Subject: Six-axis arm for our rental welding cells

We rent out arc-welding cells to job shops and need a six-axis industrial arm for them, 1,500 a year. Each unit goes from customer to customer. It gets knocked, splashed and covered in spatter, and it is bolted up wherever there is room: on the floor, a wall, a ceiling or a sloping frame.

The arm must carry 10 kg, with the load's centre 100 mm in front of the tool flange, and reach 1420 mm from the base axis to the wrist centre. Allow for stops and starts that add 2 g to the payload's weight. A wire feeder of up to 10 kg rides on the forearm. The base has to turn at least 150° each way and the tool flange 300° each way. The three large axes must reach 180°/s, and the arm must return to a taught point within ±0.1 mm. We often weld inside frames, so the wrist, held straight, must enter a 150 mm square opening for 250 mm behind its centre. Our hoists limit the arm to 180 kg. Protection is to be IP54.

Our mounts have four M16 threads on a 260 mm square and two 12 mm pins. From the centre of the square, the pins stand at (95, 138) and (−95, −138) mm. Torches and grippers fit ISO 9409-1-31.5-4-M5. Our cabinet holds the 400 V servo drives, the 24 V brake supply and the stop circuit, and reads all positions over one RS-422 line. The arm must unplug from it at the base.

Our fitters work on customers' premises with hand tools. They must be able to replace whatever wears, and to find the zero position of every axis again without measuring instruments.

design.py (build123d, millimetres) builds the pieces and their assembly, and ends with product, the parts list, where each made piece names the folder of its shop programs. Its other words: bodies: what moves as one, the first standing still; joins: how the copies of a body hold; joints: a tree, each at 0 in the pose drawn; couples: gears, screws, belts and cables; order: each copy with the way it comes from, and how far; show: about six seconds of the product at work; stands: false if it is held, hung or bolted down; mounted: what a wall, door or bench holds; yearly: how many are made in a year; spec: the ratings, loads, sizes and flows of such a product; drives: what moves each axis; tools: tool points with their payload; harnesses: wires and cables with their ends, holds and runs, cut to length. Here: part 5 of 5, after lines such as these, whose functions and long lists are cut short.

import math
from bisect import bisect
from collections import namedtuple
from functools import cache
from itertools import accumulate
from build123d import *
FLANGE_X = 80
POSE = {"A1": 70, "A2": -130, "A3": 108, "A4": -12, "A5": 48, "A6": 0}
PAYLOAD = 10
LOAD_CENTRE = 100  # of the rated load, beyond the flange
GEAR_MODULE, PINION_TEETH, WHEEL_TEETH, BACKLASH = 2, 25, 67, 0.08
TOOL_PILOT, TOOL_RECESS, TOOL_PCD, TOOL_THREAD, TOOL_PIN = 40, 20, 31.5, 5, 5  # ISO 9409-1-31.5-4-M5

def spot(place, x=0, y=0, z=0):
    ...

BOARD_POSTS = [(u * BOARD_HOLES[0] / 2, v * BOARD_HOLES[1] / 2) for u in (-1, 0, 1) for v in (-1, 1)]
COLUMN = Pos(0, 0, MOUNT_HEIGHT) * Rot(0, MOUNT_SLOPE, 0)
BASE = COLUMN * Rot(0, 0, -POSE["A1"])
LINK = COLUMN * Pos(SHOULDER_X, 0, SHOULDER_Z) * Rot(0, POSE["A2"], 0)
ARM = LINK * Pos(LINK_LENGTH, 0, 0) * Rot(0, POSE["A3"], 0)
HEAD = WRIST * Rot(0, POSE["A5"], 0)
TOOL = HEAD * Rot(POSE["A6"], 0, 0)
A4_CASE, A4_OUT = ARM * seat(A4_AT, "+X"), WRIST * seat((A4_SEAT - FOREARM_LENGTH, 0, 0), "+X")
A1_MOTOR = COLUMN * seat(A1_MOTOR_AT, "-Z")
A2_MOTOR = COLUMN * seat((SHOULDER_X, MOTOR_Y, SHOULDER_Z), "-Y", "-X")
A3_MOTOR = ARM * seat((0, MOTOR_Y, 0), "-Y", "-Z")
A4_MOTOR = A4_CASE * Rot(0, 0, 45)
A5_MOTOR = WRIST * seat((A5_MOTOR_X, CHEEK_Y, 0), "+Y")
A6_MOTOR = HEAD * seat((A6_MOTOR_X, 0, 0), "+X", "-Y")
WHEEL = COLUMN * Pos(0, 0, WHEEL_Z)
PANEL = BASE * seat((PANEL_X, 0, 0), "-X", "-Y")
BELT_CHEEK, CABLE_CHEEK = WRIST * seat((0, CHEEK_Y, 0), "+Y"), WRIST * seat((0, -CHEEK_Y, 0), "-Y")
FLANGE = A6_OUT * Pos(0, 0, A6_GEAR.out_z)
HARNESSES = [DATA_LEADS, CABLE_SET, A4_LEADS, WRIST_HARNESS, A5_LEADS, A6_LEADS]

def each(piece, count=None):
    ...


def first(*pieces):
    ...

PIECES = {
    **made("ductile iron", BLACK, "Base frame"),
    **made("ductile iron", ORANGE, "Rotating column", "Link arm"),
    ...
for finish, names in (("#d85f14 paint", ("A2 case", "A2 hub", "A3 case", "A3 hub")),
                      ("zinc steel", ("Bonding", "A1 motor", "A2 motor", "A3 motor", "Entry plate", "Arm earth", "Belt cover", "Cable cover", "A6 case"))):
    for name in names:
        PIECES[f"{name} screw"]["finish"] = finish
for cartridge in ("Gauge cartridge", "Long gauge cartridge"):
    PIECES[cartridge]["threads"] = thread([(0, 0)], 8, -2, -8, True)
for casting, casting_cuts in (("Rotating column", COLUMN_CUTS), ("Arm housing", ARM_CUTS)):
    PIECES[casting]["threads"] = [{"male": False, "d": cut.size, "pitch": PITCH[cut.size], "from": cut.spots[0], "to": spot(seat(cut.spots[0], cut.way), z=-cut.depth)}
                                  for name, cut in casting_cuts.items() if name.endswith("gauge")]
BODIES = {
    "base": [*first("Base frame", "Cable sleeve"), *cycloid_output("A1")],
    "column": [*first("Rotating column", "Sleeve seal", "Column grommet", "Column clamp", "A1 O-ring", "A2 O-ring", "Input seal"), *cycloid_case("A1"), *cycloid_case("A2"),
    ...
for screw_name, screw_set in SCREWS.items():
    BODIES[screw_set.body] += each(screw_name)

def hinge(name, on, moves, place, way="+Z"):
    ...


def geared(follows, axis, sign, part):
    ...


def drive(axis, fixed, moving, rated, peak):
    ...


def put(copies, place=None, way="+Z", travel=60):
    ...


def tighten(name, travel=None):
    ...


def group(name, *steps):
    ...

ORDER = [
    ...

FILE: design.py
    group("base cover", put("Base cover-1"), put("Brush strip-1", BASE)), put("@base cover", PANEL), tighten("Base cover screw"),
    put("Base floor-1", BASE, "-Z"), tighten("Floor screw"),
]


SEAM_PATH = [(19, -112, 115, 79, 51, -120), (48, -132, 125, 52, 28, -65), (92, -132, 125, -52, 28, 65), (121, -112, 115, -79, 51, 120)]


def move_to(seconds, *angles, **more):
    return {"move": {axis: angle - POSE[axis] for axis, angle in zip(POSE, angles)}, "seconds": seconds, **more}


product = {
    "name": "Six-axis welding and handling arm, 10 kg, 1420 mm",
    "yearly": 1500,
    "pieces": PIECES,
    "bodies": BODIES,
    # "glue" on a round seat is retaining compound. Screws without a lock washer go in with thread locker, which is not listed
    "joins": [
        *[[a, b, "press"] for a, b in (
            first("Cable sleeve", "Base frame"), first("Sleeve seal", "Rotating column"), first("Input seal", "Rotating column"), ("Input seal-2", "Arm housing-1"),
            first("Column grommet", "Rotating column"), first("Outlet grommet", "Conduit flange"), first("Lead grommet", "A4 motor housing"),
            first("Tube grommet", "Cable tube"), first("Tube bush", "Cable tube"), first("A4 bearing inner ring", "A4 rotor shaft"),
            first("A4 stator", "A4 motor housing"), first("Sealing cap", "Wrist body"), first("Hole plug", "Wrist body"),
            first("Abutment pin", "Wrist body"), first("A5 bearing inner ring", "A5 journal"), first("Head grommet", "A5 journal"),
            first("Pinion seal", "Rotating column"), first("Conduit seal", "Conduit fitting"), first("Box grommet", "Box end"),
            first("Dowel", "A4 reducer output"), first("Diamond pin", "Tool flange"), *[(stud, "Arm housing-1") for stud in each("Drive stud", 2)],
            *[(insert, "Converter box-1") for insert in (*each("Standoff", len(BOARD_POSTS)), "Large clinch nut-1", *(f"Small clinch nut-{k}" for k in (1, 2, 6, 7)))],
            ("Large clinch nut-2", "Connector plate-1"), *[(nut, "Plug bracket-1") for nut in each("Small clinch nut", 4)[2:]],
            *[(nut, "A5 motor slide-1") for nut in (*each("Slide clinch nut", 4), "Small clinch nut-5")])],
        *[[*first(a, b), "glue"] for a, b in (
            ("A4 rotor", "A4 rotor shaft"), ("A4 brake hub", "A4 rotor shaft"), ("A4 resolver rotor", "A4 rotor shaft"),
            ("Cable tube", "Tube collar"), ("Tube collar", "Wrist body"), ("A5 journal", "Tilting head"))],
        ["A6 reducer wave generator-1", "Wrist motor rotor-2", "glue"],
        ["Box shroud-1", "Box end-1", "weld"],
        ["Brush strip-1", "Base cover-1", "clamp"],
    ],
    # The ranges are the controller's; A1 to A3 meet their stops just beyond them. The stops protect the machine, and are no safeguard for people.
    "joints": [
        hinge("A1", "base", "column", COLUMN), hinge("A2", "column", "link arm", LINK, "+Y"), hinge("A3", "link arm", "arm", ARM, "+Y"),
        hinge("A4", "arm", "wrist", A4_CASE), hinge("A5", "wrist", "head", HEAD, "+Y"), hinge("A6", "head", "flange", FLANGE),
        hinge("A1 input", "column", "A1 input", WHEEL), hinge("A1 rotor", "column", "A1 rotor", A1_MOTOR, "-Z"), hinge("A2 rotor", "column", "A2 rotor", A2_MOTOR, "-Z"),
        hinge("A3 rotor", "arm", "A3 rotor", A3_MOTOR, "-Z"), hinge("A4 rotor", "arm", "A4 rotor", A4_MOTOR), hinge("A5 input", "wrist", "A5 input", BELT_CHEEK),
        hinge("A5 rotor", "wrist", "A5 rotor", A5_MOTOR), hinge("A6 rotor", "head", "A6 rotor", A6_MOTOR),
    ],
    "couples": [
        geared("A1 input", "A1", 1, "eccentric"), geared("A2 rotor", "A2", -1, "eccentric"), geared("A3 rotor", "A3", 1, "eccentric"),
        geared("A4 rotor", "A4", -1, "wave generator"), geared("A5 input", "A5", -1, "wave generator"), geared("A6 rotor", "A6", -1, "wave generator"),
        {"follows": "A1 rotor", "drive": "A1 input", "ratio": -WHEEL_TEETH / PINION_TEETH, "between": first("A1 pinion", "A1 wheel")},
        {"follows": "A5 rotor", "drive": "A5 input", "between": each("A5 pulley", 2), "belt": "Toothed belt-1"},
    ],
    # rated: motor torque x ratio x 0.8 (cycloidal) or 0.7 (strain wave), within the reducer's rating; peak: the reducer's or the motor's limit
    "drives": [
        drive("A1", "Main motor stator-1", "Main motor rotor-1", 610, 1600), drive("A2", "Main motor stator-2", "Main motor rotor-2", 600, 1600),
        drive("A3", "Elbow motor stator-1", "Elbow motor rotor-1", 250, 700), drive("A4", "A4 stator-1", "A4 rotor-1", 23, 70),
        drive("A5", "Wrist motor stator-1", "Wrist motor rotor-1", 22, 57), drive("A6", "Wrist motor stator-2", "Wrist motor rotor-2", 11, 23),
    ],
    "tools": [{"on": "Tool flange-1", "at": spot(TOOL, FLANGE_X + LOAD_CENTRE), "payload_kg": PAYLOAD}],
    "harnesses": HARNESSES,
    "order": ORDER,
    "show": [move_to(1.2, 30, -155, 75, 60, -75, -200), move_to(1.3, *SEAM_PATH[0]), *[move_to(0.9, *angles, steady=True) for angles in SEAM_PATH[1:]],
             move_to(1.2, *POSE.values())],
    "stands": False,
    "mounted": ["Base frame-1"],
    # The base is closed by its floor and a brush; its board and plugs lie in the sealed converter box.
    "spec": {"grams": 160000, "ip": 54, "mates": [["Tool flange-1", f"PCD {TOOL_PCD}"]],
             "loads": [{"on": "Tool flange-1", "newtons": 30 * PAYLOAD, "way": [0, 0, -1], "at": spot(TOOL, FLANGE_X + LOAD_CENTRE)}]},  # the payload's weight and 2 g
}
